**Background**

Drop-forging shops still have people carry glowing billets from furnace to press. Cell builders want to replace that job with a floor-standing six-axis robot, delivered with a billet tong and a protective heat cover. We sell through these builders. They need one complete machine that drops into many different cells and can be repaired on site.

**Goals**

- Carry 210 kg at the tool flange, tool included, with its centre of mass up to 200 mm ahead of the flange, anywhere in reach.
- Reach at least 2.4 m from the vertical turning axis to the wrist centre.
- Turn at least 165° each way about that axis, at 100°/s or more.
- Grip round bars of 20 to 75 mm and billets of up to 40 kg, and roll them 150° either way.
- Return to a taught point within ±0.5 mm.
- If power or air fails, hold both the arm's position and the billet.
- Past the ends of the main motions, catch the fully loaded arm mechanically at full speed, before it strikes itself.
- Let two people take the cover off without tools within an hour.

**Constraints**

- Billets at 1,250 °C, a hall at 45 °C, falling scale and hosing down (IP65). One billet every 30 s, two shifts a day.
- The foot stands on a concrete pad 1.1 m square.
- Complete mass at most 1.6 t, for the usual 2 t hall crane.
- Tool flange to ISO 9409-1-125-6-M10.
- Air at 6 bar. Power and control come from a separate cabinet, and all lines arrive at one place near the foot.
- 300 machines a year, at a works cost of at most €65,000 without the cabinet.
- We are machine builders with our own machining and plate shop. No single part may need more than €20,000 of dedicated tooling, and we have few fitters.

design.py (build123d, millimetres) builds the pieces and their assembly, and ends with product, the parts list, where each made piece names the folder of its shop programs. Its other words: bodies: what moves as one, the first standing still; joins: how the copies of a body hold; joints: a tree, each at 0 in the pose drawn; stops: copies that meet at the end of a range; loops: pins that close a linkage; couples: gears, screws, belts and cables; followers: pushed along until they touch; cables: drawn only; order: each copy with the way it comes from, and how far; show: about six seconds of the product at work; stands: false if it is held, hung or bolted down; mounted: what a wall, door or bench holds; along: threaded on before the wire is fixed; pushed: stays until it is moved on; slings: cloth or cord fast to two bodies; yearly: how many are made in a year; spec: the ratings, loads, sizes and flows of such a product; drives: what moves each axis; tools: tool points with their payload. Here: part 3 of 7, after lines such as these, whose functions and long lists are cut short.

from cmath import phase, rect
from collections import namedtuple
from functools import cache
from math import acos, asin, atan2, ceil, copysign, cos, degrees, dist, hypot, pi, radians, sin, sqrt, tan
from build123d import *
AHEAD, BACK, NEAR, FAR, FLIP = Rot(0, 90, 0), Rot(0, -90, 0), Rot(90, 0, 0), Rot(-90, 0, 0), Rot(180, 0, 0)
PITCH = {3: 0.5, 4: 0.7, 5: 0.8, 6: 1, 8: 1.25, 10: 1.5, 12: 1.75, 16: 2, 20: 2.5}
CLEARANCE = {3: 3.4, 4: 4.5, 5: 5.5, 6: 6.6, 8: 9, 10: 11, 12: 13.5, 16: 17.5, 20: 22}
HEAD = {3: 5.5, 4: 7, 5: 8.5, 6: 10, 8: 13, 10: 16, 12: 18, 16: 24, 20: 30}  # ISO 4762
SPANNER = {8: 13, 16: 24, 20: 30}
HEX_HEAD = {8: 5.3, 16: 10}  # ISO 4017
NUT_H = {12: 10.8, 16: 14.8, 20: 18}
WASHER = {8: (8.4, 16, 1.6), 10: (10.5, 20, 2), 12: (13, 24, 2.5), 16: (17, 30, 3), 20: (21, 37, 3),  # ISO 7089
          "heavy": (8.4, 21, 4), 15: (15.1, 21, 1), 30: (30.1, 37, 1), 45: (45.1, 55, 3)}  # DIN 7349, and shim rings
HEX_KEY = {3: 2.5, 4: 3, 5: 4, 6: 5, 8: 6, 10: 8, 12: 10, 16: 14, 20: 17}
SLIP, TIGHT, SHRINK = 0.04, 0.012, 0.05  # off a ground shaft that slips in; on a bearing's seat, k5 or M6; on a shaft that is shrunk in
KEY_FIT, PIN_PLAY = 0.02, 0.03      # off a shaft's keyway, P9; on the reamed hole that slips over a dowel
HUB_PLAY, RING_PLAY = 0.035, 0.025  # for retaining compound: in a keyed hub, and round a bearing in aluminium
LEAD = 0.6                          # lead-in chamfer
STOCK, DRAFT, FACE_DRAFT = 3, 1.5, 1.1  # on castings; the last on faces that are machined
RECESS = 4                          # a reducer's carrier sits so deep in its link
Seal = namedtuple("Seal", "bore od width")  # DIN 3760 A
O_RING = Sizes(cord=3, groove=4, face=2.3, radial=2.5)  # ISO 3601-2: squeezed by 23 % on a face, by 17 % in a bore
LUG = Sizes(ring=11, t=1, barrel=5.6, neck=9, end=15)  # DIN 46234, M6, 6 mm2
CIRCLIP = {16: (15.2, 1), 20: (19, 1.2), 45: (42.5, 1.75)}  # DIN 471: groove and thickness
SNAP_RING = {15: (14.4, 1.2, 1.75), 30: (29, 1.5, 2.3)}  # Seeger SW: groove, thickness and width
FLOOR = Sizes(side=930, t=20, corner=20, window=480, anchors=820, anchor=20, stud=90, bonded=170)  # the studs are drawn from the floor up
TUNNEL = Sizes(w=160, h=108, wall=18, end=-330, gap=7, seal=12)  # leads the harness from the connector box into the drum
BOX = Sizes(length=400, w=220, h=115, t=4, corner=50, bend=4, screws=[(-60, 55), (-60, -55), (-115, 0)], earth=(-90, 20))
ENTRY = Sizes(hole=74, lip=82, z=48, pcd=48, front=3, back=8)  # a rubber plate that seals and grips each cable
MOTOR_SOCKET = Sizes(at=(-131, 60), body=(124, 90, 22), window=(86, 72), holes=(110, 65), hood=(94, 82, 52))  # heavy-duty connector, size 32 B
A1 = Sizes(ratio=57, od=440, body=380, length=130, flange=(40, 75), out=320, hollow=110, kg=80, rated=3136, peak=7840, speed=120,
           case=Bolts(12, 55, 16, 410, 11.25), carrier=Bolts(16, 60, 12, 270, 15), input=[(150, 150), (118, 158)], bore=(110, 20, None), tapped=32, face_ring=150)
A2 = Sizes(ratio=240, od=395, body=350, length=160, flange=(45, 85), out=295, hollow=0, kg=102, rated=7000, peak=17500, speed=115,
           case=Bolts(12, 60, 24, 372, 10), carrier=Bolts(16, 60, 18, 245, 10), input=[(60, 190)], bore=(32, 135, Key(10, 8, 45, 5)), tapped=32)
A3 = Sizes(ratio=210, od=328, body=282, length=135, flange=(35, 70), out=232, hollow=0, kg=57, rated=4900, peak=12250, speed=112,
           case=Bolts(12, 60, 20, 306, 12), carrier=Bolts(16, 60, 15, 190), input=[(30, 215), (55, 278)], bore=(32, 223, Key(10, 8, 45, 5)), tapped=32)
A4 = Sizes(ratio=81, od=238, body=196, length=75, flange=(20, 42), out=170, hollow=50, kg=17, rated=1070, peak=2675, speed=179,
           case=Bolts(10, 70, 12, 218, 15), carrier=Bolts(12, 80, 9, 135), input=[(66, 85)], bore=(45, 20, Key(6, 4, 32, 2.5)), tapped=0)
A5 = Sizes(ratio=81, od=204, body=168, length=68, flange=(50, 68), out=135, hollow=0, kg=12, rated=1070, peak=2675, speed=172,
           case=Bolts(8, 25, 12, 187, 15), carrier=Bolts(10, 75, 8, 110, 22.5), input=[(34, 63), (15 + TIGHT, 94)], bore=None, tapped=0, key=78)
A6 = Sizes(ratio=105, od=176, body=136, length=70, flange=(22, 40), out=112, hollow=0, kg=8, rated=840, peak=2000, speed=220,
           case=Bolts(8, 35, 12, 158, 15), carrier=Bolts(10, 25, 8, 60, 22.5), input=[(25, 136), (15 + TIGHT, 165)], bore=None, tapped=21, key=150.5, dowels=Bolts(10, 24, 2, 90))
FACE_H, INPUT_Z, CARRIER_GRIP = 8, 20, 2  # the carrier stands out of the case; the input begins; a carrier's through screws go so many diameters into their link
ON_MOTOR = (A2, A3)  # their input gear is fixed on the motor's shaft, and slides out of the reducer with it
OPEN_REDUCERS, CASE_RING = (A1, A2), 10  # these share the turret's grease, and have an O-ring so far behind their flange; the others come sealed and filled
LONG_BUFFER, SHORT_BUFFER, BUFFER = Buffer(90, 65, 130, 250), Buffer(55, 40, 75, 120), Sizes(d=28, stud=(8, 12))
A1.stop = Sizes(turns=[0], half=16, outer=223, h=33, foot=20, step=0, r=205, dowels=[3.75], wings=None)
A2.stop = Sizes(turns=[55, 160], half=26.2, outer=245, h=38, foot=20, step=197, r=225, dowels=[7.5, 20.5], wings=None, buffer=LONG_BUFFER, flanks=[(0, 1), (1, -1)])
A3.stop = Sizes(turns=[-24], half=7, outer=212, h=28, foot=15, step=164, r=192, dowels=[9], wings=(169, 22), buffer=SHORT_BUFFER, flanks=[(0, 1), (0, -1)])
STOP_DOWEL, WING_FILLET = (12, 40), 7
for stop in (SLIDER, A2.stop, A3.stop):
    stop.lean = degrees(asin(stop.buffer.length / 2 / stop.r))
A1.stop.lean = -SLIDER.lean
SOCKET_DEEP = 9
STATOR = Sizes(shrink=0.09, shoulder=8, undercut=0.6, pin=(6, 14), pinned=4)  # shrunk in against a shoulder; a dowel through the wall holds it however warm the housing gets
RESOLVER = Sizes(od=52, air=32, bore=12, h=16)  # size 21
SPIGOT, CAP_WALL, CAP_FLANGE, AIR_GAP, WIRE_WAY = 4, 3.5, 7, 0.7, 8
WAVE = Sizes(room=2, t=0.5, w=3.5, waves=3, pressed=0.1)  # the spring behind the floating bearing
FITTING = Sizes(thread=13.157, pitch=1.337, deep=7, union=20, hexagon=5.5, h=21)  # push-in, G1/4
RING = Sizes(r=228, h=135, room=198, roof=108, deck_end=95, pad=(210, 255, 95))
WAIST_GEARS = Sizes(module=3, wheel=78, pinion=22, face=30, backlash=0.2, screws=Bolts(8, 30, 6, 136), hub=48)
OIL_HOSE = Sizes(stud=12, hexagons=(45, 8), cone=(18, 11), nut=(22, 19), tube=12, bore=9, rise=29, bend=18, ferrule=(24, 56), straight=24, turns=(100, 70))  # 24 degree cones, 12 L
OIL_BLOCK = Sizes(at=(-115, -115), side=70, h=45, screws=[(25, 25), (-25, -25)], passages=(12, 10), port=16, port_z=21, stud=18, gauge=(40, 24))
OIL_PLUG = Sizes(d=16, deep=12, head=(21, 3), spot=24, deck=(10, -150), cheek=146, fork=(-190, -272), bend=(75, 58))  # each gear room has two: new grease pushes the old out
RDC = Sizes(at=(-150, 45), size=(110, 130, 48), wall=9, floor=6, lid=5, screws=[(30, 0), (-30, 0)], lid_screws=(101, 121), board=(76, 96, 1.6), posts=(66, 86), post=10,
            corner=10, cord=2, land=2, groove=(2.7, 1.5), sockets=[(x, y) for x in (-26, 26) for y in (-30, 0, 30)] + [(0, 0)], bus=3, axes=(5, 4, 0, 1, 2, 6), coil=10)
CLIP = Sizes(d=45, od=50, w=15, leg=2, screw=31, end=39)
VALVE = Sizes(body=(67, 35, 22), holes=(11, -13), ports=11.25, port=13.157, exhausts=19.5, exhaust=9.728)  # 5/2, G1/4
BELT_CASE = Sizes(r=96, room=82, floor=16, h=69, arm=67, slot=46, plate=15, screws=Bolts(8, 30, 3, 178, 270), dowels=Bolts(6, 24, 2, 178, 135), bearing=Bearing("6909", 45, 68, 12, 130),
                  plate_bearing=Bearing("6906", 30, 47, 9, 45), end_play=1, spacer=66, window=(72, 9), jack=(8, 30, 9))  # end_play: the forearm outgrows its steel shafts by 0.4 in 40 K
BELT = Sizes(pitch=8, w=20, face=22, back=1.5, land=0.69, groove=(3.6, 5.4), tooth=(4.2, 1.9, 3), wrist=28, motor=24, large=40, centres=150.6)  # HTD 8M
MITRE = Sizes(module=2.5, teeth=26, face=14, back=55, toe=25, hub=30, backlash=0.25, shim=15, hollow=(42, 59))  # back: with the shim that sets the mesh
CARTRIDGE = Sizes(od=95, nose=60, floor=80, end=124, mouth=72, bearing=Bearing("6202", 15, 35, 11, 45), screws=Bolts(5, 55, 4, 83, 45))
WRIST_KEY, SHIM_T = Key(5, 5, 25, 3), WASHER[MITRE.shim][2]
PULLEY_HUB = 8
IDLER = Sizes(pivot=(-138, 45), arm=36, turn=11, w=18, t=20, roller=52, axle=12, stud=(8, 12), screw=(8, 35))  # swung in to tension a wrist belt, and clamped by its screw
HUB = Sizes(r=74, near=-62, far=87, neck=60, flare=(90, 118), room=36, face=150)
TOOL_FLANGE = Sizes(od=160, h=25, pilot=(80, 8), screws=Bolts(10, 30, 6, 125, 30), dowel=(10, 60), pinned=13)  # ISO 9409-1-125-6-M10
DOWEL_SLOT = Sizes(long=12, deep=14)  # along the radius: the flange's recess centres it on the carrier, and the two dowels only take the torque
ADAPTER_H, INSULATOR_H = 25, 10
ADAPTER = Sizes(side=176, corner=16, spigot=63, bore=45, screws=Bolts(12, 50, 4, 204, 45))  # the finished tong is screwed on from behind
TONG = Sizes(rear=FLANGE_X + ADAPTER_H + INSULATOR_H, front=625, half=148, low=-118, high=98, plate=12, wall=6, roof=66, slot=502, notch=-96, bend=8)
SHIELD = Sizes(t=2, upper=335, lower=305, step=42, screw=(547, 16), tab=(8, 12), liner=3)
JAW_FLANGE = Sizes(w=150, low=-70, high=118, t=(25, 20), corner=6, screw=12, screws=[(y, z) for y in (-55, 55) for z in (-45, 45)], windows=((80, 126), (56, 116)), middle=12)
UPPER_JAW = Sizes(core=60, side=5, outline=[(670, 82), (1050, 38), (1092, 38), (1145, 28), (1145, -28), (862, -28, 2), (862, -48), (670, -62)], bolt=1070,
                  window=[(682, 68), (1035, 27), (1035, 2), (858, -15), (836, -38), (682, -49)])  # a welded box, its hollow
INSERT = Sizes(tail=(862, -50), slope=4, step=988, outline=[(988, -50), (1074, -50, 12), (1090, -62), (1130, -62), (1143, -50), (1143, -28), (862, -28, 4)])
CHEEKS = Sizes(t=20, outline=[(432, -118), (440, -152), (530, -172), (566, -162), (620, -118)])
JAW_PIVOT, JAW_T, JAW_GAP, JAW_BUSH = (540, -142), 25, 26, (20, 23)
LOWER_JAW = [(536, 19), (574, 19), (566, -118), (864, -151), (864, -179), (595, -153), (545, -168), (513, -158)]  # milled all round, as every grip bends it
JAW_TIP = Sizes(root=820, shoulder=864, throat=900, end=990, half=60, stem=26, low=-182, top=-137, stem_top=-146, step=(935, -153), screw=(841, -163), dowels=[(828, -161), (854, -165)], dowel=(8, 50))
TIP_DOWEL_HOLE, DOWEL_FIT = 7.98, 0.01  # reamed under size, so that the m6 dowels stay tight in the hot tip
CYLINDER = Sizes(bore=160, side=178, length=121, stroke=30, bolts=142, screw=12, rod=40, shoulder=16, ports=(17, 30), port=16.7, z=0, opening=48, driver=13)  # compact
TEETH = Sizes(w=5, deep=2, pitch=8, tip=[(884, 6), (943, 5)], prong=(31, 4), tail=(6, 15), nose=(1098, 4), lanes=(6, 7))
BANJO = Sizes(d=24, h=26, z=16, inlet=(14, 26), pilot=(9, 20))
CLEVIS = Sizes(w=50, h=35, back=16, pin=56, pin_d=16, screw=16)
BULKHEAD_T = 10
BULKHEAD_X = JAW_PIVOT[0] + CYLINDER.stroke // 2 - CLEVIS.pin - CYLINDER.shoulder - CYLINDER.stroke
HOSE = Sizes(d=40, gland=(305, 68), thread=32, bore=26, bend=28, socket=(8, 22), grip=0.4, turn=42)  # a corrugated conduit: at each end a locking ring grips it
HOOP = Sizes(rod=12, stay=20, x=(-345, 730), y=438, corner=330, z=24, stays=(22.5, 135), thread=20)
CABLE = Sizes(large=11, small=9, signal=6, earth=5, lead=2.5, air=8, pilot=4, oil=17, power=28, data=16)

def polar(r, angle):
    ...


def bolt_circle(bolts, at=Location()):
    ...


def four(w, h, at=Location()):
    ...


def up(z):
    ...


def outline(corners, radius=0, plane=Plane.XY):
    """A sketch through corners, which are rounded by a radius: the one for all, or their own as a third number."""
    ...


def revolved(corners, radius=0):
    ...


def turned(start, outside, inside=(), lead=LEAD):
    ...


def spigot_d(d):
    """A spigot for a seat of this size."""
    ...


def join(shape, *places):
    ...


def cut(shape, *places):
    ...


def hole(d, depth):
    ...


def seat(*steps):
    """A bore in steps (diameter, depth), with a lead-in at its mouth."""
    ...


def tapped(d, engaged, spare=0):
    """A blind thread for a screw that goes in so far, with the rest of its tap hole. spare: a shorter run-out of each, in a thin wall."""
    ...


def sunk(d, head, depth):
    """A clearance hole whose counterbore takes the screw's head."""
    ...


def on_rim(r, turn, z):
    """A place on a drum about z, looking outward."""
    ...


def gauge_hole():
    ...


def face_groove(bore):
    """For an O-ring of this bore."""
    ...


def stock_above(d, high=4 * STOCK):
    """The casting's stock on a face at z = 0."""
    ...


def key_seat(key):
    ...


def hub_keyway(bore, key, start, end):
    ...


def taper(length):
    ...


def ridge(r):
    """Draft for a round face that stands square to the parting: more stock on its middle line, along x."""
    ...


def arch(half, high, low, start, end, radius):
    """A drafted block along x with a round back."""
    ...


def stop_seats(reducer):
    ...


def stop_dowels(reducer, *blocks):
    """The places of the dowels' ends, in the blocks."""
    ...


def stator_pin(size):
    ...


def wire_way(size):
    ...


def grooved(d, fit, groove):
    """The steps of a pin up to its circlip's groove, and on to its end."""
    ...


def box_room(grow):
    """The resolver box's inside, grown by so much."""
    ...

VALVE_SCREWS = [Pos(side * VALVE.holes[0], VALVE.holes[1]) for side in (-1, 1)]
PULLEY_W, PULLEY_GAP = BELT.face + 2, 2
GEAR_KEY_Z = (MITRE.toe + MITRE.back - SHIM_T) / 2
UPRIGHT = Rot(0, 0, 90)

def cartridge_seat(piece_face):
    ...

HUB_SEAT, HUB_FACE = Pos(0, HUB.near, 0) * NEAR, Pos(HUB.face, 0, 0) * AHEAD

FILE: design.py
HUB_GAUGES = [Pos(0, HUB.near + 10, HUB.r), HUB_FACE * on_rim(A6.od / 2, 0, -14)]
HUB_PLUGS = [side * Pos(OIL_PLUG.bend[0], 0, OIL_PLUG.bend[1]) for side in (Location(), FLIP)]


@cache
def bend_housing_casting():
    """The pattern's body, and its core. It parts through A5 and A6."""
    near, far, face, rim, pilot = HUB.near - RECESS - STOCK, HUB.far + STOCK, HUB.face + STOCK, A6.od / 2, A6.body / 2 - STOCK
    with BuildPart() as body:
        join(revolved([(0, near), (HUB.r, near), (HUB.r, -30), (HUB.neck + 2, 10), (HUB.neck + 2, far), (0, far)]), FAR)
        join(revolved([(0, 0), (HUB.neck, 0), (HUB.neck, HUB.flare[0], 10), (rim, HUB.flare[1], 6), (rim, face), (0, face)]), AHEAD)
        for r, place in ((HUB.r, NEAR * up(-near)), (HUB.neck + 2, FAR * up(far)), (rim, AHEAD * up(face) * UPRIGHT)):
            join(ridge(r), place)
    with BuildPart() as core:
        mouth = CARTRIDGE.mouth / 2 - STOCK
        join(revolved([(0, -40), (HUB.room + 1, -40, 10), (HUB.room + 1, 48), (mouth, 54), (mouth, far + 30), (0, far + 33)]), FAR)
        join(revolved([(0, 0), (HUB.room, 0), (HUB.room, HUB.flare[1] - 12), (pilot - 14, HUB.flare[1] + STOCK), (pilot, HUB.flare[1] + STOCK), (pilot, face + 30), (0, face + 34)]), AHEAD)
    return body.part, [core.part]


def make_bend_housing():
    body, cores = bend_housing_casting()
    with BuildPart() as housing:
        add(body)
        add(cores, mode=Mode.SUBTRACT)
        cut(stock_above(2 * HUB.r + 4), HUB_SEAT * up(RECESS))
        cut(seat((A5.out, RECESS)), HUB_SEAT * up(RECESS))
        cut(tapped(A5.carrier.d, CARRIER_GRIP * A5.carrier.d), *bolt_circle(A5.carrier, HUB_SEAT))
        cut(stock_above(2 * HUB.neck + 10), FAR * up(HUB.far))
        cut(cartridge_seat(HUB.far), FAR * up(HUB.far))
        cut(tapped(5, 11), *bolt_circle(CARTRIDGE.screws, FAR * up(CARTRIDGE.floor)))
        cut(stock_above(A6.od + 4), HUB_FACE)
        cut(seat((A6.body, HUB.face - HUB.flare[1])), HUB_FACE)
        cut(tapped(A6.case.d, 17), *bolt_circle(A6.case, HUB_FACE))
        cut(turned(-30, [(OIL_PLUG.d, 0), (OIL_PLUG.spot, STOCK)], lead=0), *HUB_PLUGS)
        cut(gauge_hole(), *HUB_GAUGES)
    return housing.part


@cache
def make_cartridge():
    """It carries a cross shaft; z runs out from the apex of the mitre gears."""
    bearing, start = CARTRIDGE.bearing, MITRE.back
    with BuildPart() as cartridge:
        add(turned(start, [(CARTRIDGE.nose, CARTRIDGE.floor), (CARTRIDGE.od - SLIP, CARTRIDGE.end)],
                   [(bearing.od - TIGHT, start + bearing.width), (bearing.od - 5, CARTRIDGE.end - bearing.width), (bearing.od - TIGHT, CARTRIDGE.end)]))
        cut(hole(CLEARANCE[5], CARTRIDGE.end - CARTRIDGE.floor), *bolt_circle(CARTRIDGE.screws, up(CARTRIDGE.end)))
    return cartridge.part


CROSS_KEYS = [Pos(CARTRIDGE.bearing.bore / 2, 0, z) for z in (GEAR_KEY_Z, CARTRIDGE.end + (PULLEY_HUB + PULLEY_W) / 2)]


def cross_shaft_steps():
    d, wide = CARTRIDGE.bearing.bore + TIGHT, CARTRIDGE.bearing.width
    return MITRE.toe, [(d, MITRE.back + wide), (19, CARTRIDGE.end - wide), (d, CARTRIDGE.end + PULLEY_HUB + PULLEY_W)]


@cache
def make_cross_shaft():
    with BuildPart() as shaft:
        add(turned(*cross_shaft_steps()))
        cut(key_seat(WRIST_KEY), *CROSS_KEYS)
    return shaft.part


@cache
def make_idler_arm():
    with BuildPart() as arm:
        with BuildSketch():
            SlotCenterPoint((IDLER.arm / 2, 0), (0, 0), IDLER.w)
        extrude(amount=IDLER.t)
        cut(hole(CLEARANCE[IDLER.screw[0]], IDLER.t), up(IDLER.t))
        cut(hole(IDLER.stud[0], IDLER.t), Pos(IDLER.arm, 0, IDLER.t))
    return arm.part


DOWEL_AT, FLANGE_GAUGE = Pos(-TOOL_FLANGE.screws.pcd / 2, 0), on_rim(TOOL_FLANGE.od / 2, 0, -14)


def dowel_slots():
    with BuildSketch() as slots:
        with Locations(*bolt_circle(A6.dowels)):
            SlotOverall(DOWEL_SLOT.long, A6.dowels.d + PIN_PLAY)
    return slots.sketch


def make_tool_flange():
    (pilot, deep), h = TOOL_FLANGE.pilot, TOOL_FLANGE.h
    with BuildPart() as flange:
        add(turned(-h - RECESS, [(TOOL_FLANGE.od, 0)], [(A6.out, -h), (0, -deep), (pilot, 0)]))
        cut(sunk(A6.carrier.d, A6.carrier.d, h), *bolt_circle(A6.carrier, up(-deep)))
        extrude(up(-h) * dowel_slots(), DOWEL_SLOT.deep, mode=Mode.SUBTRACT)
        cut(gauge_hole(), FLANGE_GAUGE)
        cut(tapped(TOOL_FLANGE.screws.d, 15), *bolt_circle(TOOL_FLANGE.screws))
        cut(hole(TOOL_FLANGE.dowel[0], TOOL_FLANGE.pinned + 2), DOWEL_AT)
    return flange.part


# ---------------------------------------------------------------- tong
def across(x):
    """The place of a plate that stands across the tong: its x points down, its z ahead."""
    return Pos(x, 0, 0) * AHEAD


def tong_pattern(screw, dowel, middle):
    """The holes of the adapter, by their diameters."""
    with BuildSketch() as sketch:
        Circle(middle / 2)
        with Locations(*bolt_circle(ADAPTER.screws)):
            Circle(screw / 2)
        with Locations(DOWEL_AT):
            Circle(dowel / 2)
    return sketch.sketch


def adapter_outline():
    with BuildSketch() as sketch:
        RectangleRounded(ADAPTER.side, ADAPTER.side, ADAPTER.corner)
    return sketch.sketch


def make_tong_adapter():
    (pilot, deep), top = TOOL_FLANGE.pilot, ADAPTER_H + INSULATOR_H + 8
    with BuildPart() as adapter:
        extrude(adapter_outline(), ADAPTER_H)
        add(turned(1 - deep, [(spigot_d(pilot), ADAPTER_H / 2), (ADAPTER.spigot - 0.3, top)]))
        extrude(tong_pattern(CLEARANCE[ADAPTER.screws.d], TOOL_FLANGE.dowel[0] + PIN_PLAY, ADAPTER.bore), top, both=True, mode=Mode.SUBTRACT)
        cut(sunk(TOOL_FLANGE.screws.d, TOOL_FLANGE.screws.d + 1, ADAPTER_H), *bolt_circle(TOOL_FLANGE.screws, up(ADAPTER_H)))
    return adapter.part


def make_insulator():
    with BuildPart() as insulator:
        with BuildSketch():
            add(adapter_outline())
            add(tong_pattern(CLEARANCE[ADAPTER.screws.d], CLEARANCE[TOOL_FLANGE.dowel[0]], ADAPTER.spigot), mode=Mode.SUBTRACT)
        extrude(amount=INSULATOR_H)
    return insulator.part


def end_plate_outline():
    low, high, half = -TONG.low, -TONG.high, TONG.half
    return outline([(high, -half, 4), (low, -half, TONG.bend + TONG.wall), (low, half, TONG.bend + TONG.wall), (high, half, 4)])


JAW_SCREWS = [Pos(-z, y) for y, z in JAW_FLANGE.screws]
CYLINDER_AT = Pos(-CYLINDER.z, 0)


def make_tong_rear_plate():
    with BuildPart() as plate:
        with BuildSketch():
            add(end_plate_outline())
            add(tong_pattern(ADAPTER.screws.d, TOOL_FLANGE.dowel[0] + PIN_PLAY, ADAPTER.spigot), mode=Mode.SUBTRACT)
        extrude(amount=TONG.plate)
    return plate.part


def make_tong_front_plate():
    with BuildPart() as plate:
        with BuildSketch():
            add(end_plate_outline())
            with Locations((-TONG.low, 0)):
                RectangleRounded(2 * (TONG.notch - TONG.low), JAW_GAP + 4, 3, mode=Mode.SUBTRACT)
            with Locations((-JAW_FLANGE.middle, 0)):
                RectangleRounded(*JAW_FLANGE.windows[1][::-1], 12, mode=Mode.SUBTRACT)
            with Locations(*JAW_SCREWS):
                Circle(JAW_FLANGE.screw / 2, mode=Mode.SUBTRACT)
            with Locations(*four(CYLINDER.bolts, CYLINDER.bolts, CYLINDER_AT)):
                Circle(CYLINDER.driver / 2, mode=Mode.SUBTRACT)
        extrude(amount=TONG.plate)
    return plate.part


def make_bulkhead():
    """The cylinder's rod drops into its slot from above."""
    low, half, top = -TONG.low - TONG.wall, TONG.half - TONG.wall, -CYLINDER.z - CYLINDER.side / 2
    with BuildPart() as plate:
        with BuildSketch():
            add(outline([(top, -half), (low - 12, -half), (low, 12 - half), (low, half - 12), (low - 12, half), (top, half)]))
            SlotCenterPoint((top, 0), (-CYLINDER.z, 0), CYLINDER.opening, mode=Mode.SUBTRACT)
            with Locations(*four(CYLINDER.bolts, CYLINDER.bolts, CYLINDER_AT)):
                Circle(CLEARANCE[CYLINDER.screw] / 2, mode=Mode.SUBTRACT)
        extrude(amount=BULKHEAD_T)
    return plate.part


def channel(half, back, tips, t, radius, start, end):
    """A sheet bent to a U along x: its back at one height, its tips at another."""
    inner = back + copysign(t, tips - back)
    with BuildPart() as sheet:
        extrude(outline([(-half, tips), (-half, back, radius + t), (half, back, radius + t), (half, tips), (half - t, tips), (half - t, inner, radius), (t - half, inner, radius), (t - half, tips)],
                        plane=Plane.YZ.offset(start)), end - start, dir=(1, 0, 0))
    return sheet.part


def shield_screws(z, out=0):
    return [Pos(SHIELD.screw[0], 0, z) * side * up(TONG.half + out) for side in (NEAR, FAR)]


HOSE_GLAND = NEAR * Pos(*HOSE.gland, TONG.half)


def make_tong_tray():
    with BuildPart() as tray:
        add(channel(TONG.half, TONG.low, TONG.high - 3, TONG.wall, TONG.bend, TONG.rear + TONG.plate, TONG.front - TONG.plate))
        with Locations((TONG.slot, 0, TONG.low)):
            Box(TONG.front - TONG.slot, JAW_GAP, TONG.wall, align=(Align.MIN, Align.CENTER, Align.MIN), mode=Mode.SUBTRACT)
        cut(hole(6, TONG.wall), *shield_screws(SHIELD.screw[1]), *shield_screws(-SHIELD.screw[1]))
        cut(hole(HOSE.thread, TONG.wall), HOSE_GLAND)
    return tray.part

def make_tong_roof():
    with BuildPart() as roof:
        with Locations((TONG.rear + TONG.plate, 0, 0)):
            Box(TONG.roof, 2 * (TONG.half - TONG.wall), TONG.wall, align=(Align.MIN, Align.CENTER, Align.MIN))
    return roof.part


@cache
def make_cheek():
    with BuildPart() as cheek:
        extrude(outline([CHEEKS.outline[0], *[(*corner, 14) for corner in CHEEKS.outline[1:-1]], CHEEKS.outline[-1]]), CHEEKS.t, dir=(0, 0, 1))
        cut(hole(JAW_BUSH[0], CHEEKS.t), Pos(*JAW_PIVOT, CHEEKS.t))
    return cheek.part


def make_upper_shield():
    with BuildPart() as shield:
        add(channel(TONG.half + SHIELD.liner + SHIELD.t, TONG.high + SHIELD.t, 0.5, SHIELD.t, SHIELD.t, SHIELD.lower, TONG.front))
        with Locations((SHIELD.upper, 0, SHIELD.step)):
            Box(TONG.front, TONG.front, TONG.high, align=(Align.MAX, Align.CENTER, Align.MIN), mode=Mode.SUBTRACT)
        cut(hole(CLEARANCE[6], SHIELD.t), *shield_screws(SHIELD.screw[1], SHIELD.liner + SHIELD.t))
    return shield.part


@cache
def make_lower_shield():
    tip, high = TONG.front + SHIELD.tab[0], SHIELD.tab[1]
    with BuildPart() as shield:
        extrude(outline([(SHIELD.lower, TONG.low), (TONG.front, TONG.low), (TONG.front, -high), (tip, -high), (tip, 0.3), (SHIELD.lower, 0.3)], 2), SHIELD.t)
        cut(hole(CLEARANCE[6], SHIELD.t), Pos(SHIELD.screw[0], -SHIELD.screw[1], SHIELD.t))
    return shield.part


@cache
def make_side_liner():
    low, high = TONG.low + TONG.bend + TONG.wall, TONG.high - SHIELD.liner
    with BuildPart() as liner:
        extrude(outline([(SHIELD.upper, low), (TONG.front, low), (TONG.front, high), (SHIELD.upper, high)]), SHIELD.liner)
        cut(hole(CLEARANCE[6], SHIELD.liner), *[Pos(SHIELD.screw[0], side * SHIELD.screw[1], SHIELD.liner) for side in (-1, 1)])
    return liner.part


def make_top_liner():
    with BuildPart() as liner:
        Box(TONG.front - TONG.rear - 2 * TONG.plate - 1, 2 * TONG.half + 2, SHIELD.liner, align=(Align.CENTER, Align.CENTER, Align.MIN))
    return liner.part


def jaw_plate(t, window, holes):
    half = JAW_FLANGE.w / 2
    with BuildPart() as plate:
        with BuildSketch():
            add(outline([(-JAW_FLANGE.high, -half), (-JAW_FLANGE.low, -half), (-JAW_FLANGE.low, half), (-JAW_FLANGE.high, half)], JAW_FLANGE.corner))
            with Locations((-JAW_FLANGE.middle, 0)):
                RectangleRounded(*window[::-1], 12, mode=Mode.SUBTRACT)
        extrude(amount=t)
        cut(holes, *[up(t) * at for at in JAW_SCREWS])
    return plate.part


def make_jaw_spacer():
    return jaw_plate(JAW_FLANGE.t[0], JAW_FLANGE.windows[0], hole(CLEARANCE[JAW_FLANGE.screw], JAW_FLANGE.t[0]))


def make_jaw_flange():
    return jaw_plate(JAW_FLANGE.t[1], JAW_FLANGE.windows[1], sunk(JAW_FLANGE.screw, JAW_FLANGE.screw, JAW_FLANGE.t[1]))


INSERT_BOLT = Pos(UPPER_JAW.bolt, UPPER_JAW.outline[1][1], UPPER_JAW.core / 2) * FAR  # in the side view


def make_upper_jaw():
    with BuildPart() as jaw:
        extrude(outline(UPPER_JAW.outline), UPPER_JAW.core, dir=(0, 0, 1))
        extrude(outline(UPPER_JAW.window, 8), UPPER_JAW.core, dir=(0, 0, 1), mode=Mode.SUBTRACT)
        cut(hole(CLEARANCE[16], 100), INSERT_BOLT)
    return jaw.part


@cache
def make_jaw_side():
    with BuildPart() as side:
        extrude(outline(UPPER_JAW.outline), UPPER_JAW.side, dir=(0, 0, 1))
    return side.part


def tooth_gaps(first, count):
    return [first + k * TEETH.pitch for k in range(count)]


def groove(a, b):
    """Between teeth, along x or y of a face."""
    with BuildPart() as gap:
        with Locations(((a[0] + b[0]) / 2, (a[1] + b[1]) / 2)):
            Box(abs(b[0] - a[0]) or TEETH.w, abs(b[1] - a[1]) or TEETH.w, 2 * TEETH.deep)
    return gap.part


def grooves(rows, lanes, sides, ends):
    """The ends of the grooves across a face and along it."""
    return [[(x, y) for y in sides] for x in rows] + [[(x, y) for x in ends] for y in lanes]


INSERT_TAIL, INSERT_NOSE = Pos(*INSERT.tail) * Rot(0, 0, INSERT.slope) * NEAR, Pos(0, INSERT.outline[2][1]) * NEAR
TAIL_ROWS, PAST_INSERT = tooth_gaps(*TEETH.tail), (-TEETH.w, UPPER_JAW.core + TEETH.w)
INSERT_GROOVES = [(INSERT_TAIL, grooves(TAIL_ROWS, tooth_gaps(*TEETH.lanes), PAST_INSERT, (-TEETH.w, TAIL_ROWS[-1]))), (INSERT_NOSE, grooves(tooth_gaps(*TEETH.nose), [], PAST_INSERT, None))]
PRONG_LANES, PAST_TIP = [side * y for y in tooth_gaps(*TEETH.prong) for side in (-1, 1)], (-JAW_TIP.half - TEETH.w, JAW_TIP.half + TEETH.w)
TIP_GROOVES = [(up(z), grooves(tooth_gaps(*row), PRONG_LANES, PAST_TIP, (row[0], end + TEETH.w))) for row, z, end in zip(TEETH.tip, (JAW_TIP.top, JAW_TIP.step[1]), (JAW_TIP.step[0], JAW_TIP.end))]


def insert_outline():
    x, z = INSERT.tail
    return outline([INSERT.tail, (INSERT.step, z + (INSERT.step - x) * tan(radians(INSERT.slope))), *INSERT.outline])


def make_jaw_insert():
    with BuildPart() as insert:
        extrude(insert_outline(), UPPER_JAW.core, dir=(0, 0, 1))
        cut(hole(16, 110), INSERT_BOLT)
        for face, gaps in INSERT_GROOVES:
            cut([groove(*ends) for ends in gaps], face)
    return insert.part


CLEVIS_PIN = (BULKHEAD_X + CYLINDER.shoulder + CYLINDER.stroke + CLEVIS.pin, CYLINDER.z)  # with the jaw open
LEVER_TURN = degrees(atan2(CLEVIS_PIN[1] - JAW_PIVOT[1], CLEVIS_PIN[0] - JAW_PIVOT[0]))


def make_lower_jaw():
    with BuildPart() as jaw:
        extrude(outline([(*corner, r) for corner, r in zip(LOWER_JAW, (16, 16, 20, 2, 2, 60, 30, 18))]), JAW_T, dir=(0, 0, 1))
        with BuildSketch():
            with Locations(JAW_PIVOT):
                Circle(JAW_BUSH[1] / 2)
            with Locations(CLEVIS_PIN):
                SlotCenterToCenter(3, CLEVIS.pin_d + 0.3, rotation=LEVER_TURN)
            with Locations(JAW_TIP.screw):
                Circle(CLEARANCE[10] / 2)
            with Locations(*JAW_TIP.dowels):
                Circle((JAW_TIP.dowel[0] + PIN_PLAY) / 2)
        extrude(amount=JAW_T, mode=Mode.SUBTRACT)
    return jaw.part


TIP_SCREW, *TIP_DOWELS = [Pos(x, -JAW_TIP.stem, z) * NEAR for x, z in (JAW_TIP.screw, *JAW_TIP.dowels)]


def make_jaw_tip():
    tip, slot = JAW_TIP, JAW_T / 2 + 0.1
    half = [(tip.root + 54, slot, 9), (tip.root, slot), (tip.root, tip.stem, 3), (tip.shoulder, tip.stem, 10), (tip.shoulder + 22, tip.half, 12), (tip.end, tip.half, 12), (tip.end, tip.stem, 12), (tip.throat, tip.stem, 20)]
    with BuildPart() as fork:
        extrude(outline(half + [(x, -y, *r) for x, y, *r in half[::-1]], plane=Plane.XY.offset(tip.low)), tip.top - tip.low, dir=(0, 0, 1))
        with Locations((tip.step[0], 0, tip.step[1])):
            Box(100, 200, 30, align=(Align.MIN, Align.CENTER, Align.MIN), mode=Mode.SUBTRACT)
        with Locations((tip.shoulder + 12, 0, tip.stem_top)):
            Box(100, 200, 30, align=(Align.MAX, Align.CENTER, Align.MIN), mode=Mode.SUBTRACT)
        for face, gaps in TIP_GROOVES:
            cut([groove(*ends) for ends in gaps], face)
        cut(hole(CLEARANCE[10], tip.stem), TIP_SCREW)
        cut(hole(10, 2 * tip.stem), TIP_SCREW)
        cut(hole(TIP_DOWEL_HOLE, 2 * tip.stem), *TIP_DOWELS)
    return fork.part


def make_clevis():
    """z runs from the rod's end, the pin lies along y."""
    long = CLEVIS.pin + CLEVIS.h / 2
    with BuildPart() as clevis:
        Box(CLEVIS.h, CLEVIS.w, long, align=(Align.CENTER, Align.CENTER, Align.MIN))
        extrude(outline([(-JAW_GAP / 2, CLEVIS.back), (JAW_GAP / 2, CLEVIS.back), (JAW_GAP / 2, long), (-JAW_GAP / 2, long)], plane=Plane.YZ), CLEVIS.h, both=True, mode=Mode.SUBTRACT)
        cut(hole(CLEARANCE[CLEVIS.screw], CLEVIS.back), up(CLEVIS.back))
        cut(hole(CLEVIS.pin_d, CLEVIS.w), up(CLEVIS.pin) * NEAR * up(CLEVIS.w / 2))
    return clevis.part


JAW_PIN, LEVER_PIN = (JAW_BUSH[0], JAW_GAP + 2 * CHEEKS.t + 0.3), (CLEVIS.pin_d, CLEVIS.w + 0.3)  # diameter and grip
JAW_PIN_SEAT = (JAW_PIN[0] + 0.04, CHEEKS.t - 2)  # s6 under the head: it is pressed into the near cheek, and driven out to renew it


def make_pin(d, grip, *seats):
    return turned(-5, [(d + 8, 0), *seats, *grooved(d, -SLIP, grip)])


# ---------------------------------------------------------------- hoop of the skirt
HOOP_Z = HOOP.z - (HOOP.stay + HOOP.rod) / 2


def make_hoop():
    with BuildSketch() as plan:
        with Locations((sum(HOOP.x) / 2, 0)):
            RectangleRounded(HOOP.x[1] - HOOP.x[0], 2 * HOOP.y, HOOP.corner)
    with BuildPart() as hoop:
        with BuildSketch(Plane.XZ):
            with Locations((HOOP.x[0], 0)):
                Circle(HOOP.rod / 2)
        sweep(path=plan.sketch.wire())
    return hoop.part


def stay_reach(turn):
    """How far a stay stands out of the turret, to cross the hoop's corner."""
    centre = complex(HOOP.x[1] - HOOP.corner if turn < 90 else HOOP.x[0] + HOOP.corner, HOOP.y - HOOP.corner) / rect(1, radians(turn))
    return round(centre.real + sqrt(HOOP.corner ** 2 - centre.imag ** 2) + HOOP.rod / 4 - RING.r)


@cache
def make_stay(turn):
    return turned(-HOOP.thread, [(HOOP.stay, stay_reach(turn))], lead=0.5)


# ---------------------------------------------------------------- bought: fasteners
def hexagon(flats, start, end):
    with BuildPart() as prism:
        with BuildSketch(Plane.XY.offset(start)):
            RegularPolygon(flats / 2, 6, major_radius=False)
        extrude(amount=end - start)
    return prism.part


def shank(d, length):
    tip = min(LEAD, PITCH[d] / 2)
    return [(0, -length), (d / 2 - tip, -length), (d / 2, tip - length), (d / 2, 0)]


@cache
def make_screw(standard, d, length):
    with BuildPart() as screw:
        if standard == "ISO4762":
            add(revolved([*shank(d, length), (HEAD[d] / 2, 0), (HEAD[d] / 2, 0.9 * d), (HEAD[d] / 2 - 0.1 * d, d), (0, d)]))
            cut(hexagon(HEX_KEY[d], 0.45 * d, d))
        elif standard == "ISO7380":
            add(revolved([*shank(d, length), (0.875 * d, 0), (0.875 * d, 0.1 * d), (0.7 * d, 0.34 * d, d), (0.36 * d, 0.55 * d), (0, 0.55 * d)]))
            cut(hexagon(2 * d / 3, 0.2 * d, d))
        else:
            add(revolved([*shank(d, length), (0, 0)]))
            add(hexagon(SPANNER[d], 0, HEX_HEAD[d]))
    return screw.part


@cache
def make_anchor():
    return revolved([*shank(FLOOR.anchor, FLOOR.stud), (0, 0)])


@cache
def make_nut(d):
    with BuildPart() as nut:
        add(hexagon(SPANNER[d], 0, NUT_H[d]))
        add(turned(0, [(1.17 * SPANNER[d], NUT_H[d])], [(d, NUT_H[d])], lead=1.5), mode=Mode.INTERSECT)
    return nut.part


@cache
def make_washer(d):
    bore, od, t = WASHER[d]
    return turned(0, [(od, t)], [(bore, t)], lead=0)


@cache
def make_circlip(d):
    floor, t = CIRCLIP[d]
    with BuildPart() as circlip:
        with BuildSketch():
            with Locations((0, 0.03 * d)):
                Circle(floor / 2 + 0.11 * d)
            Circle(floor / 2, mode=Mode.SUBTRACT)
            Rectangle(0.14 * d, d, align=(Align.CENTER, Align.MAX), mode=Mode.SUBTRACT)
        extrude(amount=t)
    return circlip.part


@cache
def make_snap_ring(d):
    floor, t, w = SNAP_RING[d]
    with BuildPart() as ring:
        with BuildSketch():
            Circle(floor / 2 + w)
            Circle(floor / 2, mode=Mode.SUBTRACT)
            Rectangle(0.2 * d, d, align=(Align.CENTER, Align.MAX), mode=Mode.SUBTRACT)
        extrude(amount=t)
    return ring.part


@cache
def make_dowel(d, length):
    return turned(0, [(d, length)], lead=1)


@cache
def make_wave_spring(bearing):
    """It is drawn a little into the ring and the floor that it presses."""
    outer, rise, steps = bearing.od / 2 - 0.4, (WAVE.room - WAVE.t) / 2 + WAVE.pressed, 6 * WAVE.waves
    corners = [(outer - WAVE.w, -WAVE.t / 2), (outer, -WAVE.t / 2), (outer, WAVE.t / 2), (outer - WAVE.w, WAVE.t / 2)]
    rims = [Edge.make_spline([Vector(*polar(r, 360 * k / steps), WAVE.room / 2 + z + rise * cos(2 * pi * WAVE.waves * k / steps)) for k in range(steps)], periodic=True) for r, z in corners]
    return Solid(Shell([Face.make_surface_from_curves(a, b) for a, b in zip(rims, rims[1:] + rims[:1])]))


@cache
def make_buffer(buffer):
    r = BUFFER.d / 2
    with BuildPart() as part:
        add(revolved([*shank(*BUFFER.stud), (r, 0), (r, buffer.length - r), (0, buffer.length - r)]))
        with Locations(up(buffer.length - r)):
            Sphere(r, arc_size1=0, align=(Align.CENTER, Align.CENTER, Align.MIN))
    return part.part


@cache
def make_closing_cap():
    d, h = BELT_CASE.window
    return turned(0, [(d + 0.2, h)], [(0, 2), (d - 5, h)])


@cache
def make_standoff():
    with BuildPart() as standoff:
        add(hexagon(5.5, 0, RDC.post))
        add(turned(-RDC.floor, [(3, 0)], lead=0))
        cut(hole(3, 6), up(RDC.post))
    return standoff.part


@cache
def make_lug():
    """Its wire leaves along x."""
    with BuildPart() as lug:
        with BuildSketch():
            Circle(LUG.ring / 2)
            Rectangle(LUG.neck + 1, LUG.barrel - 1, align=(Align.MIN, Align.CENTER))
            Circle(CLEARANCE[6] / 2, mode=Mode.SUBTRACT)
        extrude(amount=LUG.t)
        join(turned(LUG.neck, [(LUG.barrel, LUG.end)], [(LUG.barrel - 2 * LUG.t, LUG.end)], lead=0), up(LUG.barrel / 2 + 0.1) * AHEAD)
    return lug.part


@cache
def make_oil_plug():
    with BuildPart() as plug:
        add(turned(-OIL_PLUG.deep, [(OIL_PLUG.d, 0), OIL_PLUG.head]))
        cut(hexagon(8, -4.5, OIL_PLUG.head[1]))
    return plug.part


@cache
def make_clip():
    """Its screw is at the origin, the bundle runs along y."""
    with BuildPart() as clip:
        with BuildSketch(Plane.XZ):
            with Locations((-CLIP.screw, 0)):
                Rectangle(CLIP.end, CLIP.leg, align=Align.MIN)
            with Locations((-CLIP.screw, CLIP.od / 2)):
                Circle(CLIP.od / 2)
                Circle(CLIP.d / 2, mode=Mode.SUBTRACT)
        extrude(amount=CLIP.w / 2, both=True)
        cut(hole(CLEARANCE[6], CLIP.leg), up(CLIP.leg))
    return clip.part


# ---------------------------------------------------------------- bought: bearings and seals
def race(bearing):
    return bearing.bore + 0.32 * (bearing.od - bearing.bore)


def ball_row(bearing, play=0):
    """The steps of the inner ring with its balls, which are drawn as a collar in the outer ring's groove."""
    land, balls, shoulder = race(bearing) + 2 * play, 0.4 * (bearing.od - bearing.bore), bearing.width / 4 - play
    return [(land, shoulder), (land + balls, bearing.width - shoulder), (land, bearing.width)]


@cache
def make_inner_ring(bearing):
    return turned(0, ball_row(bearing), [(bearing.bore, bearing.width)], lead=0.3)


@cache
def make_outer_ring(bearing):
    return turned(0, [(bearing.od - (0 if bearing == CARTRIDGE.bearing else RING_PLAY), bearing.width)], ball_row(bearing, 0.1), lead=0.3)


@cache
def make_seal(seal):
    """Its open side, at +z, faces the grease. The lip is drawn free, into its shaft."""
    r, h, w = seal.bore / 2, (seal.od - seal.bore) / 2, seal.width
    ring = [(0.93, 0), (1, 0.1), (1, 0.9), (0.93, 1), (0.76, 1), (0.72, 0.28)]
    lip = [(0.3, 0.28), (0.36, 0.88), (0.23, 0.95), (-0.06, 0.72), (0.22, 0)]
    return revolved([(r + a * h, b * w) for a, b in ring] + [(r + a * w, b * w) for a, b in lip])


@cache
def make_o_ring(bore):
    with BuildPart() as ring:
        Torus((bore + O_RING.cord) / 2, O_RING.cord / 2)
    return ring.part


def make_lid_ring():
    """As it lies in the resolver box's groove."""
    path = box_room(RDC.land + RDC.groove[0] / 2)
    with BuildPart() as ring:
        with BuildSketch(Plane.XZ):
            with Locations((path.bounding_box().min.X, 0)):
                Circle(RDC.cord / 2)
        sweep(path=path.wire())
    return ring.part


def make_jaw_bush():
    bore, od = JAW_BUSH
    return turned(0, [(od + SHRINK, JAW_T)], [(bore + 0.1, JAW_T)], lead=0.4)


# ---------------------------------------------------------------- bought: cycloidal reducers
def section(reducer):
    """The side of the square section of its output bearings and seal."""
    return round(0.28 * (reducer.body - reducer.out))


def bearing_seats(reducer):
    return [FACE_H + section(reducer) + 2, reducer.length - section(reducer) - 3]


def make_output_bearing(reducer):
    s = section(reducer)
    return turned(0, [(reducer.out + 2 * s, s)], [(reducer.out - 4, s)], lead=0.5)


def make_output_seal(reducer):
    return make_seal(Seal(spigot_d(reducer.out), reducer.out + 2 * section(reducer), section(reducer)))


def make_reducer_case(reducer):
    (front, rear), s, bolts = reducer.flange, section(reducer), reducer.case
    with BuildPart() as case:
        add(turned(FACE_H, [(spigot_d(reducer.body), front), (reducer.od, rear), (spigot_d(reducer.body), reducer.length)], [(reducer.out + 2 * s, FACE_H + s), (reducer.out + 3, reducer.length)]))
        cut(turned(0, [(reducer.out + 2 * s, s)], lead=0), *map(up, bearing_seats(reducer)))
        cut(sunk(bolts.d, bolts.d + 1, rear - front) if reducer is A5 else hole(bolts.d if reducer is A4 else CLEARANCE[bolts.d], rear - front), *bolt_circle(bolts, up(rear)))
        if reducer in (A1, A2, A3):
            cut(hole(STOP_DOWEL[0], STOP_DOWEL[1]), *stop_dowels(reducer, *stop_seats(reducer)))
        if reducer in OPEN_REDUCERS:
            cut(turned(0, [(reducer.body, O_RING.groove)], [(reducer.body - 2 * O_RING.radial, O_RING.groove)], lead=0), up(rear + CASE_RING - O_RING.groove / 2))
    return case.part


def input_collar(reducer):
    return [] if reducer in ON_MOTOR else [(reducer.input[0][0] + 8, INPUT_Z + 6)]


def make_reducer_carrier(reducer):
    s, bolts, collar = section(reducer), reducer.carrier, input_collar(reducer)
    with BuildPart() as carrier:
        add(turned(0, [(spigot_d(reducer.out), reducer.length)], [(reducer.hollow, INPUT_Z), *[(d + 0.1, z + 0.1) for d, z in collar], (reducer.input[0][0] + 0.1, reducer.length)]))
        cut(turned(-0.05, [(reducer.out, s + 0.05)], [(reducer.out - 4.1, s + 0.05)], lead=0), *map(up, bearing_seats(reducer)))
        if reducer.tapped:
            cut(hole(bolts.d, reducer.tapped), *bolt_circle(bolts, FLIP))
        else:
            cut(sunk(bolts.d, reducer.length + CARRIER_GRIP * bolts.d - bolts.length, reducer.length), *bolt_circle(bolts, up(reducer.length)))
        if reducer is A1:
            cut(face_groove(reducer.face_ring), FLIP)
        if reducer is A6:
            cut(hole(reducer.dowels.d, reducer.dowels.length / 2 + 1), *bolt_circle(reducer.dowels, FLIP))
    return carrier.part


def input_key_at(reducer):
    return Pos(CARTRIDGE.bearing.bore / 2, 0, reducer.key)


def make_reducer_input(reducer):
    end = reducer.input[-1][1]
    with BuildPart() as shaft:
        add(turned(INPUT_Z + 0.05, [*input_collar(reducer), *reducer.input]))
        if reducer.bore:
            d, start, key = reducer.bore
            cut(seat((d + SLIP * (reducer is not A4), end - start)), up(end))
            cut(hub_keyway(d, key, start, end)) if key else cut(hole(WAIST_GEARS.screws.d, 14), *bolt_circle(WAIST_GEARS.screws, up(reducer.input[0][1])))
        else:
            cut(key_seat(WRIST_KEY), input_key_at(reducer))
    return shaft.part


# ---------------------------------------------------------------- bought: inside the motors
@cache
def make_stator(size):
    (front, rear), head = size.stack, size.windings
    with BuildPart() as stator:
        add(turned(front - head, [(size.stator - 14, front), (size.stator + STATOR.shrink, rear), (size.stator - 14, rear + head)], [(size.air + 4, front), (size.air, rear), (size.air + 4, rear + head)], lead=1.5))
        cut(hole(STATOR.pin[0] + PIN_PLAY, 20), stator_pin(size) * up(20))
    return stator.part


@cache
def make_rotor(size):
    front, rear = size.stack
    return turned(front, [(size.air - 2 * AIR_GAP, rear)], [(size.rotor_seat, rear)])


def brake_disc_steps(size, play=0):
    hub, rim = size.brake.seat + 16 + 2 * play, size.brake.screws.pcd - 18 + 2 * play
    return [(hub, size.seat + 5 - play / 4), (rim, size.seat + 11 + play / 4), (hub, size.seat + 5 + size.brake.key.length)]


@cache
def make_brake(size):
    end = size.seat + size.brake.h
    with BuildPart() as brake:
        add(turned(size.seat, [(size.brake.od, end)], brake_disc_steps(size, 0.8)[:2] + [(size.brake.seat + 18, end)]))
        cut(hole(CLEARANCE[size.brake.screws.d], size.brake.h), *bolt_circle(size.brake.screws, up(end)))
        cut(hole(WIRE_WAY, size.brake.h), up(end) * wire_way(size))
    return brake.part


@cache
def make_brake_disc(size):
    steps = brake_disc_steps(size)
    with BuildPart() as disc:
        add(turned(size.seat + 1, steps, [(size.brake.seat + HUB_PLAY, steps[-1][1])]))
        cut(hub_keyway(size.brake.seat, size.brake.key, size.seat, steps[-1][1]))
    return disc.part


@cache
def make_resolver_stator():
    return turned(0, [(RESOLVER.od - SLIP, RESOLVER.h)], [(RESOLVER.air, RESOLVER.h)])


@cache
def make_resolver_rotor():
    return turned(0, [(RESOLVER.air - AIR_GAP, RESOLVER.h)], [(RESOLVER.bore + HUB_PLAY, RESOLVER.h)])


# ---------------------------------------------------------------- bought: connectors and fittings
@cache
def make_socket(kind):
    (flats, collar), (barrel, high) = kind.collar, kind.barrel
    with BuildPart() as socket:
        add(turned(-SOCKET_DEEP, [(kind.thread, 1), (barrel, collar + high)], [(0, collar + high / 2), (barrel - 4, collar + high)]))
        add(hexagon(flats, 0, collar))
        with Locations(Rot(0, 0, kind.key) * Pos(barrel / 2 - 2, 0, collar + high / 2)):
            Box(2, 2, high / 2, align=(Align.CENTER, Align.CENTER, Align.MIN))  # its keying rib
    return socket.part


@cache
def make_plug(kind):
    """The cable leaves an angled plug along x, a straight one along z."""
    (nut, start, top), barrel, mouth = kind.plug, kind.barrel[0], kind.collar[1] + kind.barrel[1]
    with BuildPart() as plug:
        add(turned(start, [(nut, mouth + 2), (barrel + 2, top)], [(barrel, mouth), (0, top)], lead=1))
        if kind.outlet:
            d, z, reach = kind.outlet
            join(turned(0, [(d, reach)], lead=2), up(z) * AHEAD)
    return plug.part


def make_power_socket():
    (w, d, h), (window_w, window_d) = MOTOR_SOCKET.body, MOTOR_SOCKET.window
    with BuildPart() as socket:
        for sides, start, end in (((w, d), 0, 4), (MOTOR_SOCKET.hood[:2], 0, h), ((window_w - 2, window_d - 2), -14, 0)):
            with BuildSketch(Plane.XY.offset(start)):
                RectangleRounded(*sides, 4)
            extrude(amount=end - start)
        cut(hole(CLEARANCE[4], 4), *four(*MOTOR_SOCKET.holes, up(4)))
    return socket.part


def make_power_hood():
    w, d, h = MOTOR_SOCKET.hood
    with BuildPart() as hood:
        with BuildSketch():
            RectangleRounded(w, d, 4)
        extrude(amount=h, taper=4)
        add(hexagon(34, h, h + 8))
        add(turned(h + 8, [(33, h + 22)], lead=3))
    return hood.part


WAIST_LANES = [polar(ENTRY.pcd / 2, 40 * k) for k in range(9)] + [(0, 0)]
WAIST_CABLES = [CABLE.signal, CABLE.small, CABLE.signal, CABLE.air, CABLE.small, CABLE.small, CABLE.large, CABLE.large, CABLE.large, CABLE.earth]


@cache
def make_entry_plate():
    with BuildPart() as plate:
        add(turned(-ENTRY.back, [(ENTRY.lip, 0), (ENTRY.hole + 0.4, BOX.t), (ENTRY.hole + 3, BOX.t + ENTRY.front)]))
        for lane, d in zip(WAIST_LANES, WAIST_CABLES):
            cut(hole(d, 20), Pos(*lane, BOX.t + ENTRY.front))
    return plate.part


def make_tunnel_seal():
    """As it is squeezed between the connector box and the tunnel's drafted mouth."""
    edge = (TUNNEL.wall - TUNNEL.seal) / 2
    band = lambda inset: arch(TUNNEL.w / 2 - inset, TUNNEL.h - inset, 0, TUNNEL.end - 20, TUNNEL.end + 20, 2 * TUNNEL.wall - inset)
    with BuildPart() as seal:
        add(band(edge))
        cut(band(edge + TUNNEL.seal))
        split(bisect_by=Plane.YZ.offset(TUNNEL.end - TUNNEL.gap))
        split(bisect_by=Plane((TUNNEL.end, 0, -STOCK), z_dir=(-1, 0, taper(1))))
    return seal.part


def make_banjo(side):
    """On a port of the tong's cylinder: the air comes in along y, the pilot tube leaves to one side along x."""
    with BuildPart() as banjo:
        add(turned(-FITTING.deep, [(CYLINDER.port, 0), (BANJO.d, BANJO.h)]))
        join(turned(0, [BANJO.inlet]), up(BANJO.z) * FAR)
        join(turned(0, [BANJO.pilot]), up(BANJO.z) * side)
        cut(hexagon(HEX_KEY[8], BANJO.h - 3, BANJO.h))
    return banjo.part


def make_gauge():
    d, deep = OIL_BLOCK.gauge
    with BuildPart() as gauge:
        add(turned(-OIL_PLUG.deep, [(OIL_BLOCK.port, 10), (d, 10 + deep)], [(0, 9 + deep), (d - 5, 10 + deep)]))
        add(hexagon(19, 0, 9))
    return gauge.part


@cache
def make_fitting(thread, tube, deep=FITTING.deep):
    """A screw-in fitting for a tube or hose."""
    with BuildPart() as fitting:
        add(turned(-deep, [(thread, 0), (tube + 6, FITTING.h)]))
        add(hexagon(max(ceil(thread) + 2, tube + 7), 0, FITTING.hexagon))
        cut(hole(min(tube - 2, round(thread) - 6), FITTING.h + deep), up(FITTING.h))
    return fitting.part


def make_adapter(thread, long):
    """A male stud with a cone for the oil hose's swivel nut."""
    d, cone = OIL_HOSE.cone
    with BuildPart() as adapter:
        add(turned(-OIL_HOSE.stud, [(thread, 0), (d, long + cone)]))
        add(hexagon(OIL_HOSE.nut[0], 0, long))
        cut(hole(OIL_HOSE.bore, OIL_HOSE.stud + long + cone), up(long + cone))
    return adapter.part


@cache
def make_hose_end():
    """z runs from the adapter's end, and the hose leaves along x."""
    (flats, nut), (d, cone), (ferrule, reach), start = OIL_HOSE.nut, OIL_HOSE.cone, OIL_HOSE.ferrule, OIL_HOSE.rise - OIL_HOSE.bend
    with BuildPart() as end:
        add(hexagon(flats, 2 - cone, 2 - cone + nut))
        cut(hole(d, cone))
        add(turned(0, [(OIL_HOSE.tube, start)], lead=0))
        for size, mode in ((OIL_HOSE.tube, Mode.ADD), (OIL_HOSE.bore, Mode.SUBTRACT)):
            with BuildSketch(Plane.XY.offset(start)):
                Circle(size / 2)
            revolve(axis=Axis((OIL_HOSE.bend, 0, start), (0, 1, 0)), revolution_arc=90, mode=mode)
        cut(hole(OIL_HOSE.bore, start), up(start))
        join(turned(OIL_HOSE.bend, [(ferrule, reach)], [(OIL_HOSE.bore, reach)]), up(OIL_HOSE.rise) * AHEAD)
    return end.part


@cache
def make_nipple(thread, deep=6, high=12):
    """A silencer, breather, bursting disc or valve that is screwed into a port."""
    with BuildPart() as nipple:
        add(turned(-deep, [(thread, high)], lead=1))
        add(hexagon(ceil(thread) + 2, 0, 4))
    return nipple.part


def make_valve():
    length, tall, w = VALVE.body
    with BuildPart() as valve:
        Box(length, tall, w, align=(Align.CENTER, Align.CENTER, Align.MIN))
        fillet(valve.edges().filter_by(Axis.X), 1)
        coil = [(0, 1 - tall / 2), (43, 1 - tall / 2, 1), (43, 42, 1), (14, 42, 1), (14, tall / 2 - 1), (0, tall / 2 - 1)]
        extrude(outline(coil, plane=Plane((length / 2, 0, 0.3))), w - 0.6)
        cut(hole(CLEARANCE[4], w), *[up(w) * at for at in VALVE_SCREWS])
        cut(hole(FITTING.thread, 10), *VALVE_PORTS)
        cut(hole(VALVE.exhaust, 10), *VALVE_EXHAUSTS)
    return valve.part


VALVE_PORTS = [Pos(x, 0, VALVE.body[2] / 2) * side * up(VALVE.body[1] / 2) for x, side in ((-VALVE.ports, FAR), (VALVE.ports, FAR), (0, NEAR))]  # A, B and supply
VALVE_EXHAUSTS = [Pos(x, 0, VALVE.body[2] / 2) * NEAR * up(VALVE.body[1] / 2) for x in (-VALVE.exhausts, VALVE.exhausts)]


HOSE_MOUTH = Pos(-HOSE.bend, 0, HOSE.bend) * BACK


def hose_socket():
    floor, mouth = HOSE.socket
    return turned(0, [(HOSE.d + 2, floor / 2), (HOSE.d + 8, mouth)], [(HOSE.bore, floor), (HOSE.d - HOSE.grip, mouth)], lead=0)


def make_hose_elbow():
    """It ends the hose on the tong's near wall in a swept bend."""
    with BuildPart() as elbow:
        add(turned(-10, [(HOSE.thread, 0)], [(HOSE.bore, 0)]))
        add(hexagon(HOSE.d, 0, 6))
        for d, mode in ((HOSE.d - 4, Mode.ADD), (HOSE.bore, Mode.SUBTRACT)):
            with BuildSketch():
                Circle(d / 2)
            revolve(axis=Axis((-HOSE.bend, 0, 0), (0, -1, 0)), revolution_arc=90, mode=mode)
        join(hose_socket(), HOSE_MOUTH)
    return elbow.part


def make_hose_fitting():
    with BuildPart() as fitting:
        add(turned(-10, [(HOSE.thread, 0)], [(HOSE.bore, 0)]))
        add(hexagon(HOSE.d, 0, 6))
        cut(hole(HOSE.bore, 6), up(6))
        join(hose_socket(), up(6))
    return fitting.part


# ---------------------------------------------------------------- bought: belts, pulleys and mitre gears
def pitch_r(teeth):
    return teeth * BELT.pitch / (2 * pi)


@cache
def make_pulley(teeth, bore, key, hub, flanged):
    """Its teeth stand between z = 0 and PULLEY_W; hub: diameter, from and to."""
    r, (deep, wide), (hub_d, start, end) = pitch_r(teeth) - BELT.land, BELT.groove, hub
    with BuildPart() as pulley:
        with BuildSketch():
            Circle(r)
            with PolarLocations(r, teeth):
                SlotOverall(2 * deep, wide, mode=Mode.SUBTRACT)
        extrude(amount=PULLEY_W)
        if flanged:
            join(turned(0, [(2 * r + 5, 1)], lead=0), up(0), up(PULLEY_W - 1))
        add(turned(start, [(hub_d, end)], lead=0))
        cut(seat((bore + HUB_PLAY, end - start)), up(end), up(start) * FLIP)
        cut(hub_keyway(bore, key, start, end))
    return pulley.part


def belt_teeth(first, second, centres):
    lean = asin((pitch_r(first) - pitch_r(second)) / centres)
    return round((2 * centres * cos(lean) + pitch_r(first) * (pi + 2 * lean) + pitch_r(second) * (pi - 2 * lean)) / BELT.pitch)

@cache
def make_belt(first, second, centres, idler=None):
    """Round a pulley at the origin and one on x. idler: where a roller presses on its back, as x + y j; the belt's stretch is drawn in that span."""
    big, small, (root, tip, high), count = pitch_r(first), pitch_r(second), BELT.tooth, belt_teeth(first, second, centres)
    under, reach = rect(1, -acos((big - small) / centres)), big + BELT.back + IDLER.roller / 2
    off, on = [rect(1, phase(idler - x) + way * acos(reach / abs(idler - x))) if idler else under.conjugate() for x, way in ((centres, -1), (0, 1))]

    def edges(out):
        a, b = big + out, small + out
        bows = [(-a, rect(a, -0.75 * pi), a * under), (centres + b * under, centres + b, centres + b * off),
                *([[idler - (reach - a) * way for way in (off, (off + on) / abs(off + on), on)]] if idler else []), (a * on, rect(a, 0.75 * pi), -a)]
        arcs = [Edge.make_three_point_arc(*[(p.real, p.imag) for p in bow]) for bow in bows]
        return [edge for arc, after in zip(arcs, arcs[1:]) for edge in (arc, Edge.make_line(arc @ 1, after @ 0))] + arcs[-1:]
    cord, runs = Wire(edges(0)), [edge.length for edge in edges(0)]
    stretch = cord.length - count * BELT.pitch
    along = [(s + stretch * min(max(s - sum(runs[:3]), 0) / sum(runs[3:-1]), 1)) / cord.length for s in range(0, count * BELT.pitch, BELT.pitch)]
    tooth = outline([(-root / 2, 0), (root / 2, 0), (root / 2, BELT.land), (tip / 2, BELT.land + high), (-tip / 2, BELT.land + high), (-root / 2, BELT.land)])
    with BuildPart() as belt:
        with BuildSketch(Plane.XY.offset((PULLEY_W - BELT.w) / 2)):
            add(Face(Wire(edges(BELT.back)), [Wire(edges(-BELT.land))]))
            with Locations(*[Location(Plane(cord @ t, x_dir=cord % t, z_dir=(0, 0, 1))) for t in along]):
                add(tooth)
        extrude(amount=BELT.w, dir=(0, 0, 1))
    return belt.part


@cache
def make_idler_stud():
    d, deep = IDLER.stud
    with BuildPart() as axle:
        add(turned(-deep, [(d, 0), (IDLER.axle + 3, 0.95), (IDLER.axle, BELT.face + 1.05), (IDLER.axle + 3, PULLEY_W + 2)]))
        cut(hexagon(HEX_KEY[6], PULLEY_W - 3, PULLEY_W + 2))
    return axle.part


@cache
def make_idler_roller():
    return turned(1, [(IDLER.roller, BELT.face + 1)], [(IDLER.axle + 0.1, BELT.face + 1)])


@cache
def make_mitre_gear(bore, key, hub, back):
    """z runs from the apex of its cones, and a tooth stands on x."""
    m, heel, pressure = MITRE.module, MITRE.module * MITRE.teeth / 2, radians(20)
    cone, lean = heel * sqrt(2), sqrt(0.5)
    toe = 1 - MITRE.face / cone
    involute = lambda angle: tan(angle) - angle
    half = lambda h: (cone + h) * ((pi * m / 4 - MITRE.backlash / 2) / cone + involute(pressure) - involute(acos(cone * cos(pressure) / (cone + max(h, -m)))))
    flank = [(heel + h * lean, half(h), heel - h * lean) for h in (-1.5 * m, -m / 2, m / 4, m)]
    profile = [Vector(*p) for p in flank] + [Vector(x, -y, z) for x, y, z in flank[::-1]]
    r, z = heel - 1.25 * m * lean, heel + 1.25 * m * lean
    with BuildPart() as gear:
        add(revolved([(0, MITRE.toe), (r * toe - 1, MITRE.toe), (r * toe + 0.05, z * toe + 0.06), (r - 0.05, z - 0.06), (r - 3, z + 2), (hub / 2, z + 2), (hub / 2, back), (0, back)]))
        join(Solid.make_loft([Wire.make_polygon([p * k for p in profile]) for k in (toe, 1)], True), *[Rot(0, 0, 360 * k / MITRE.teeth) for k in range(MITRE.teeth)])
        cut(seat((bore + HUB_PLAY, back)), up(back))
        cut(hub_keyway(bore, key, 0, back))
    return gear.part
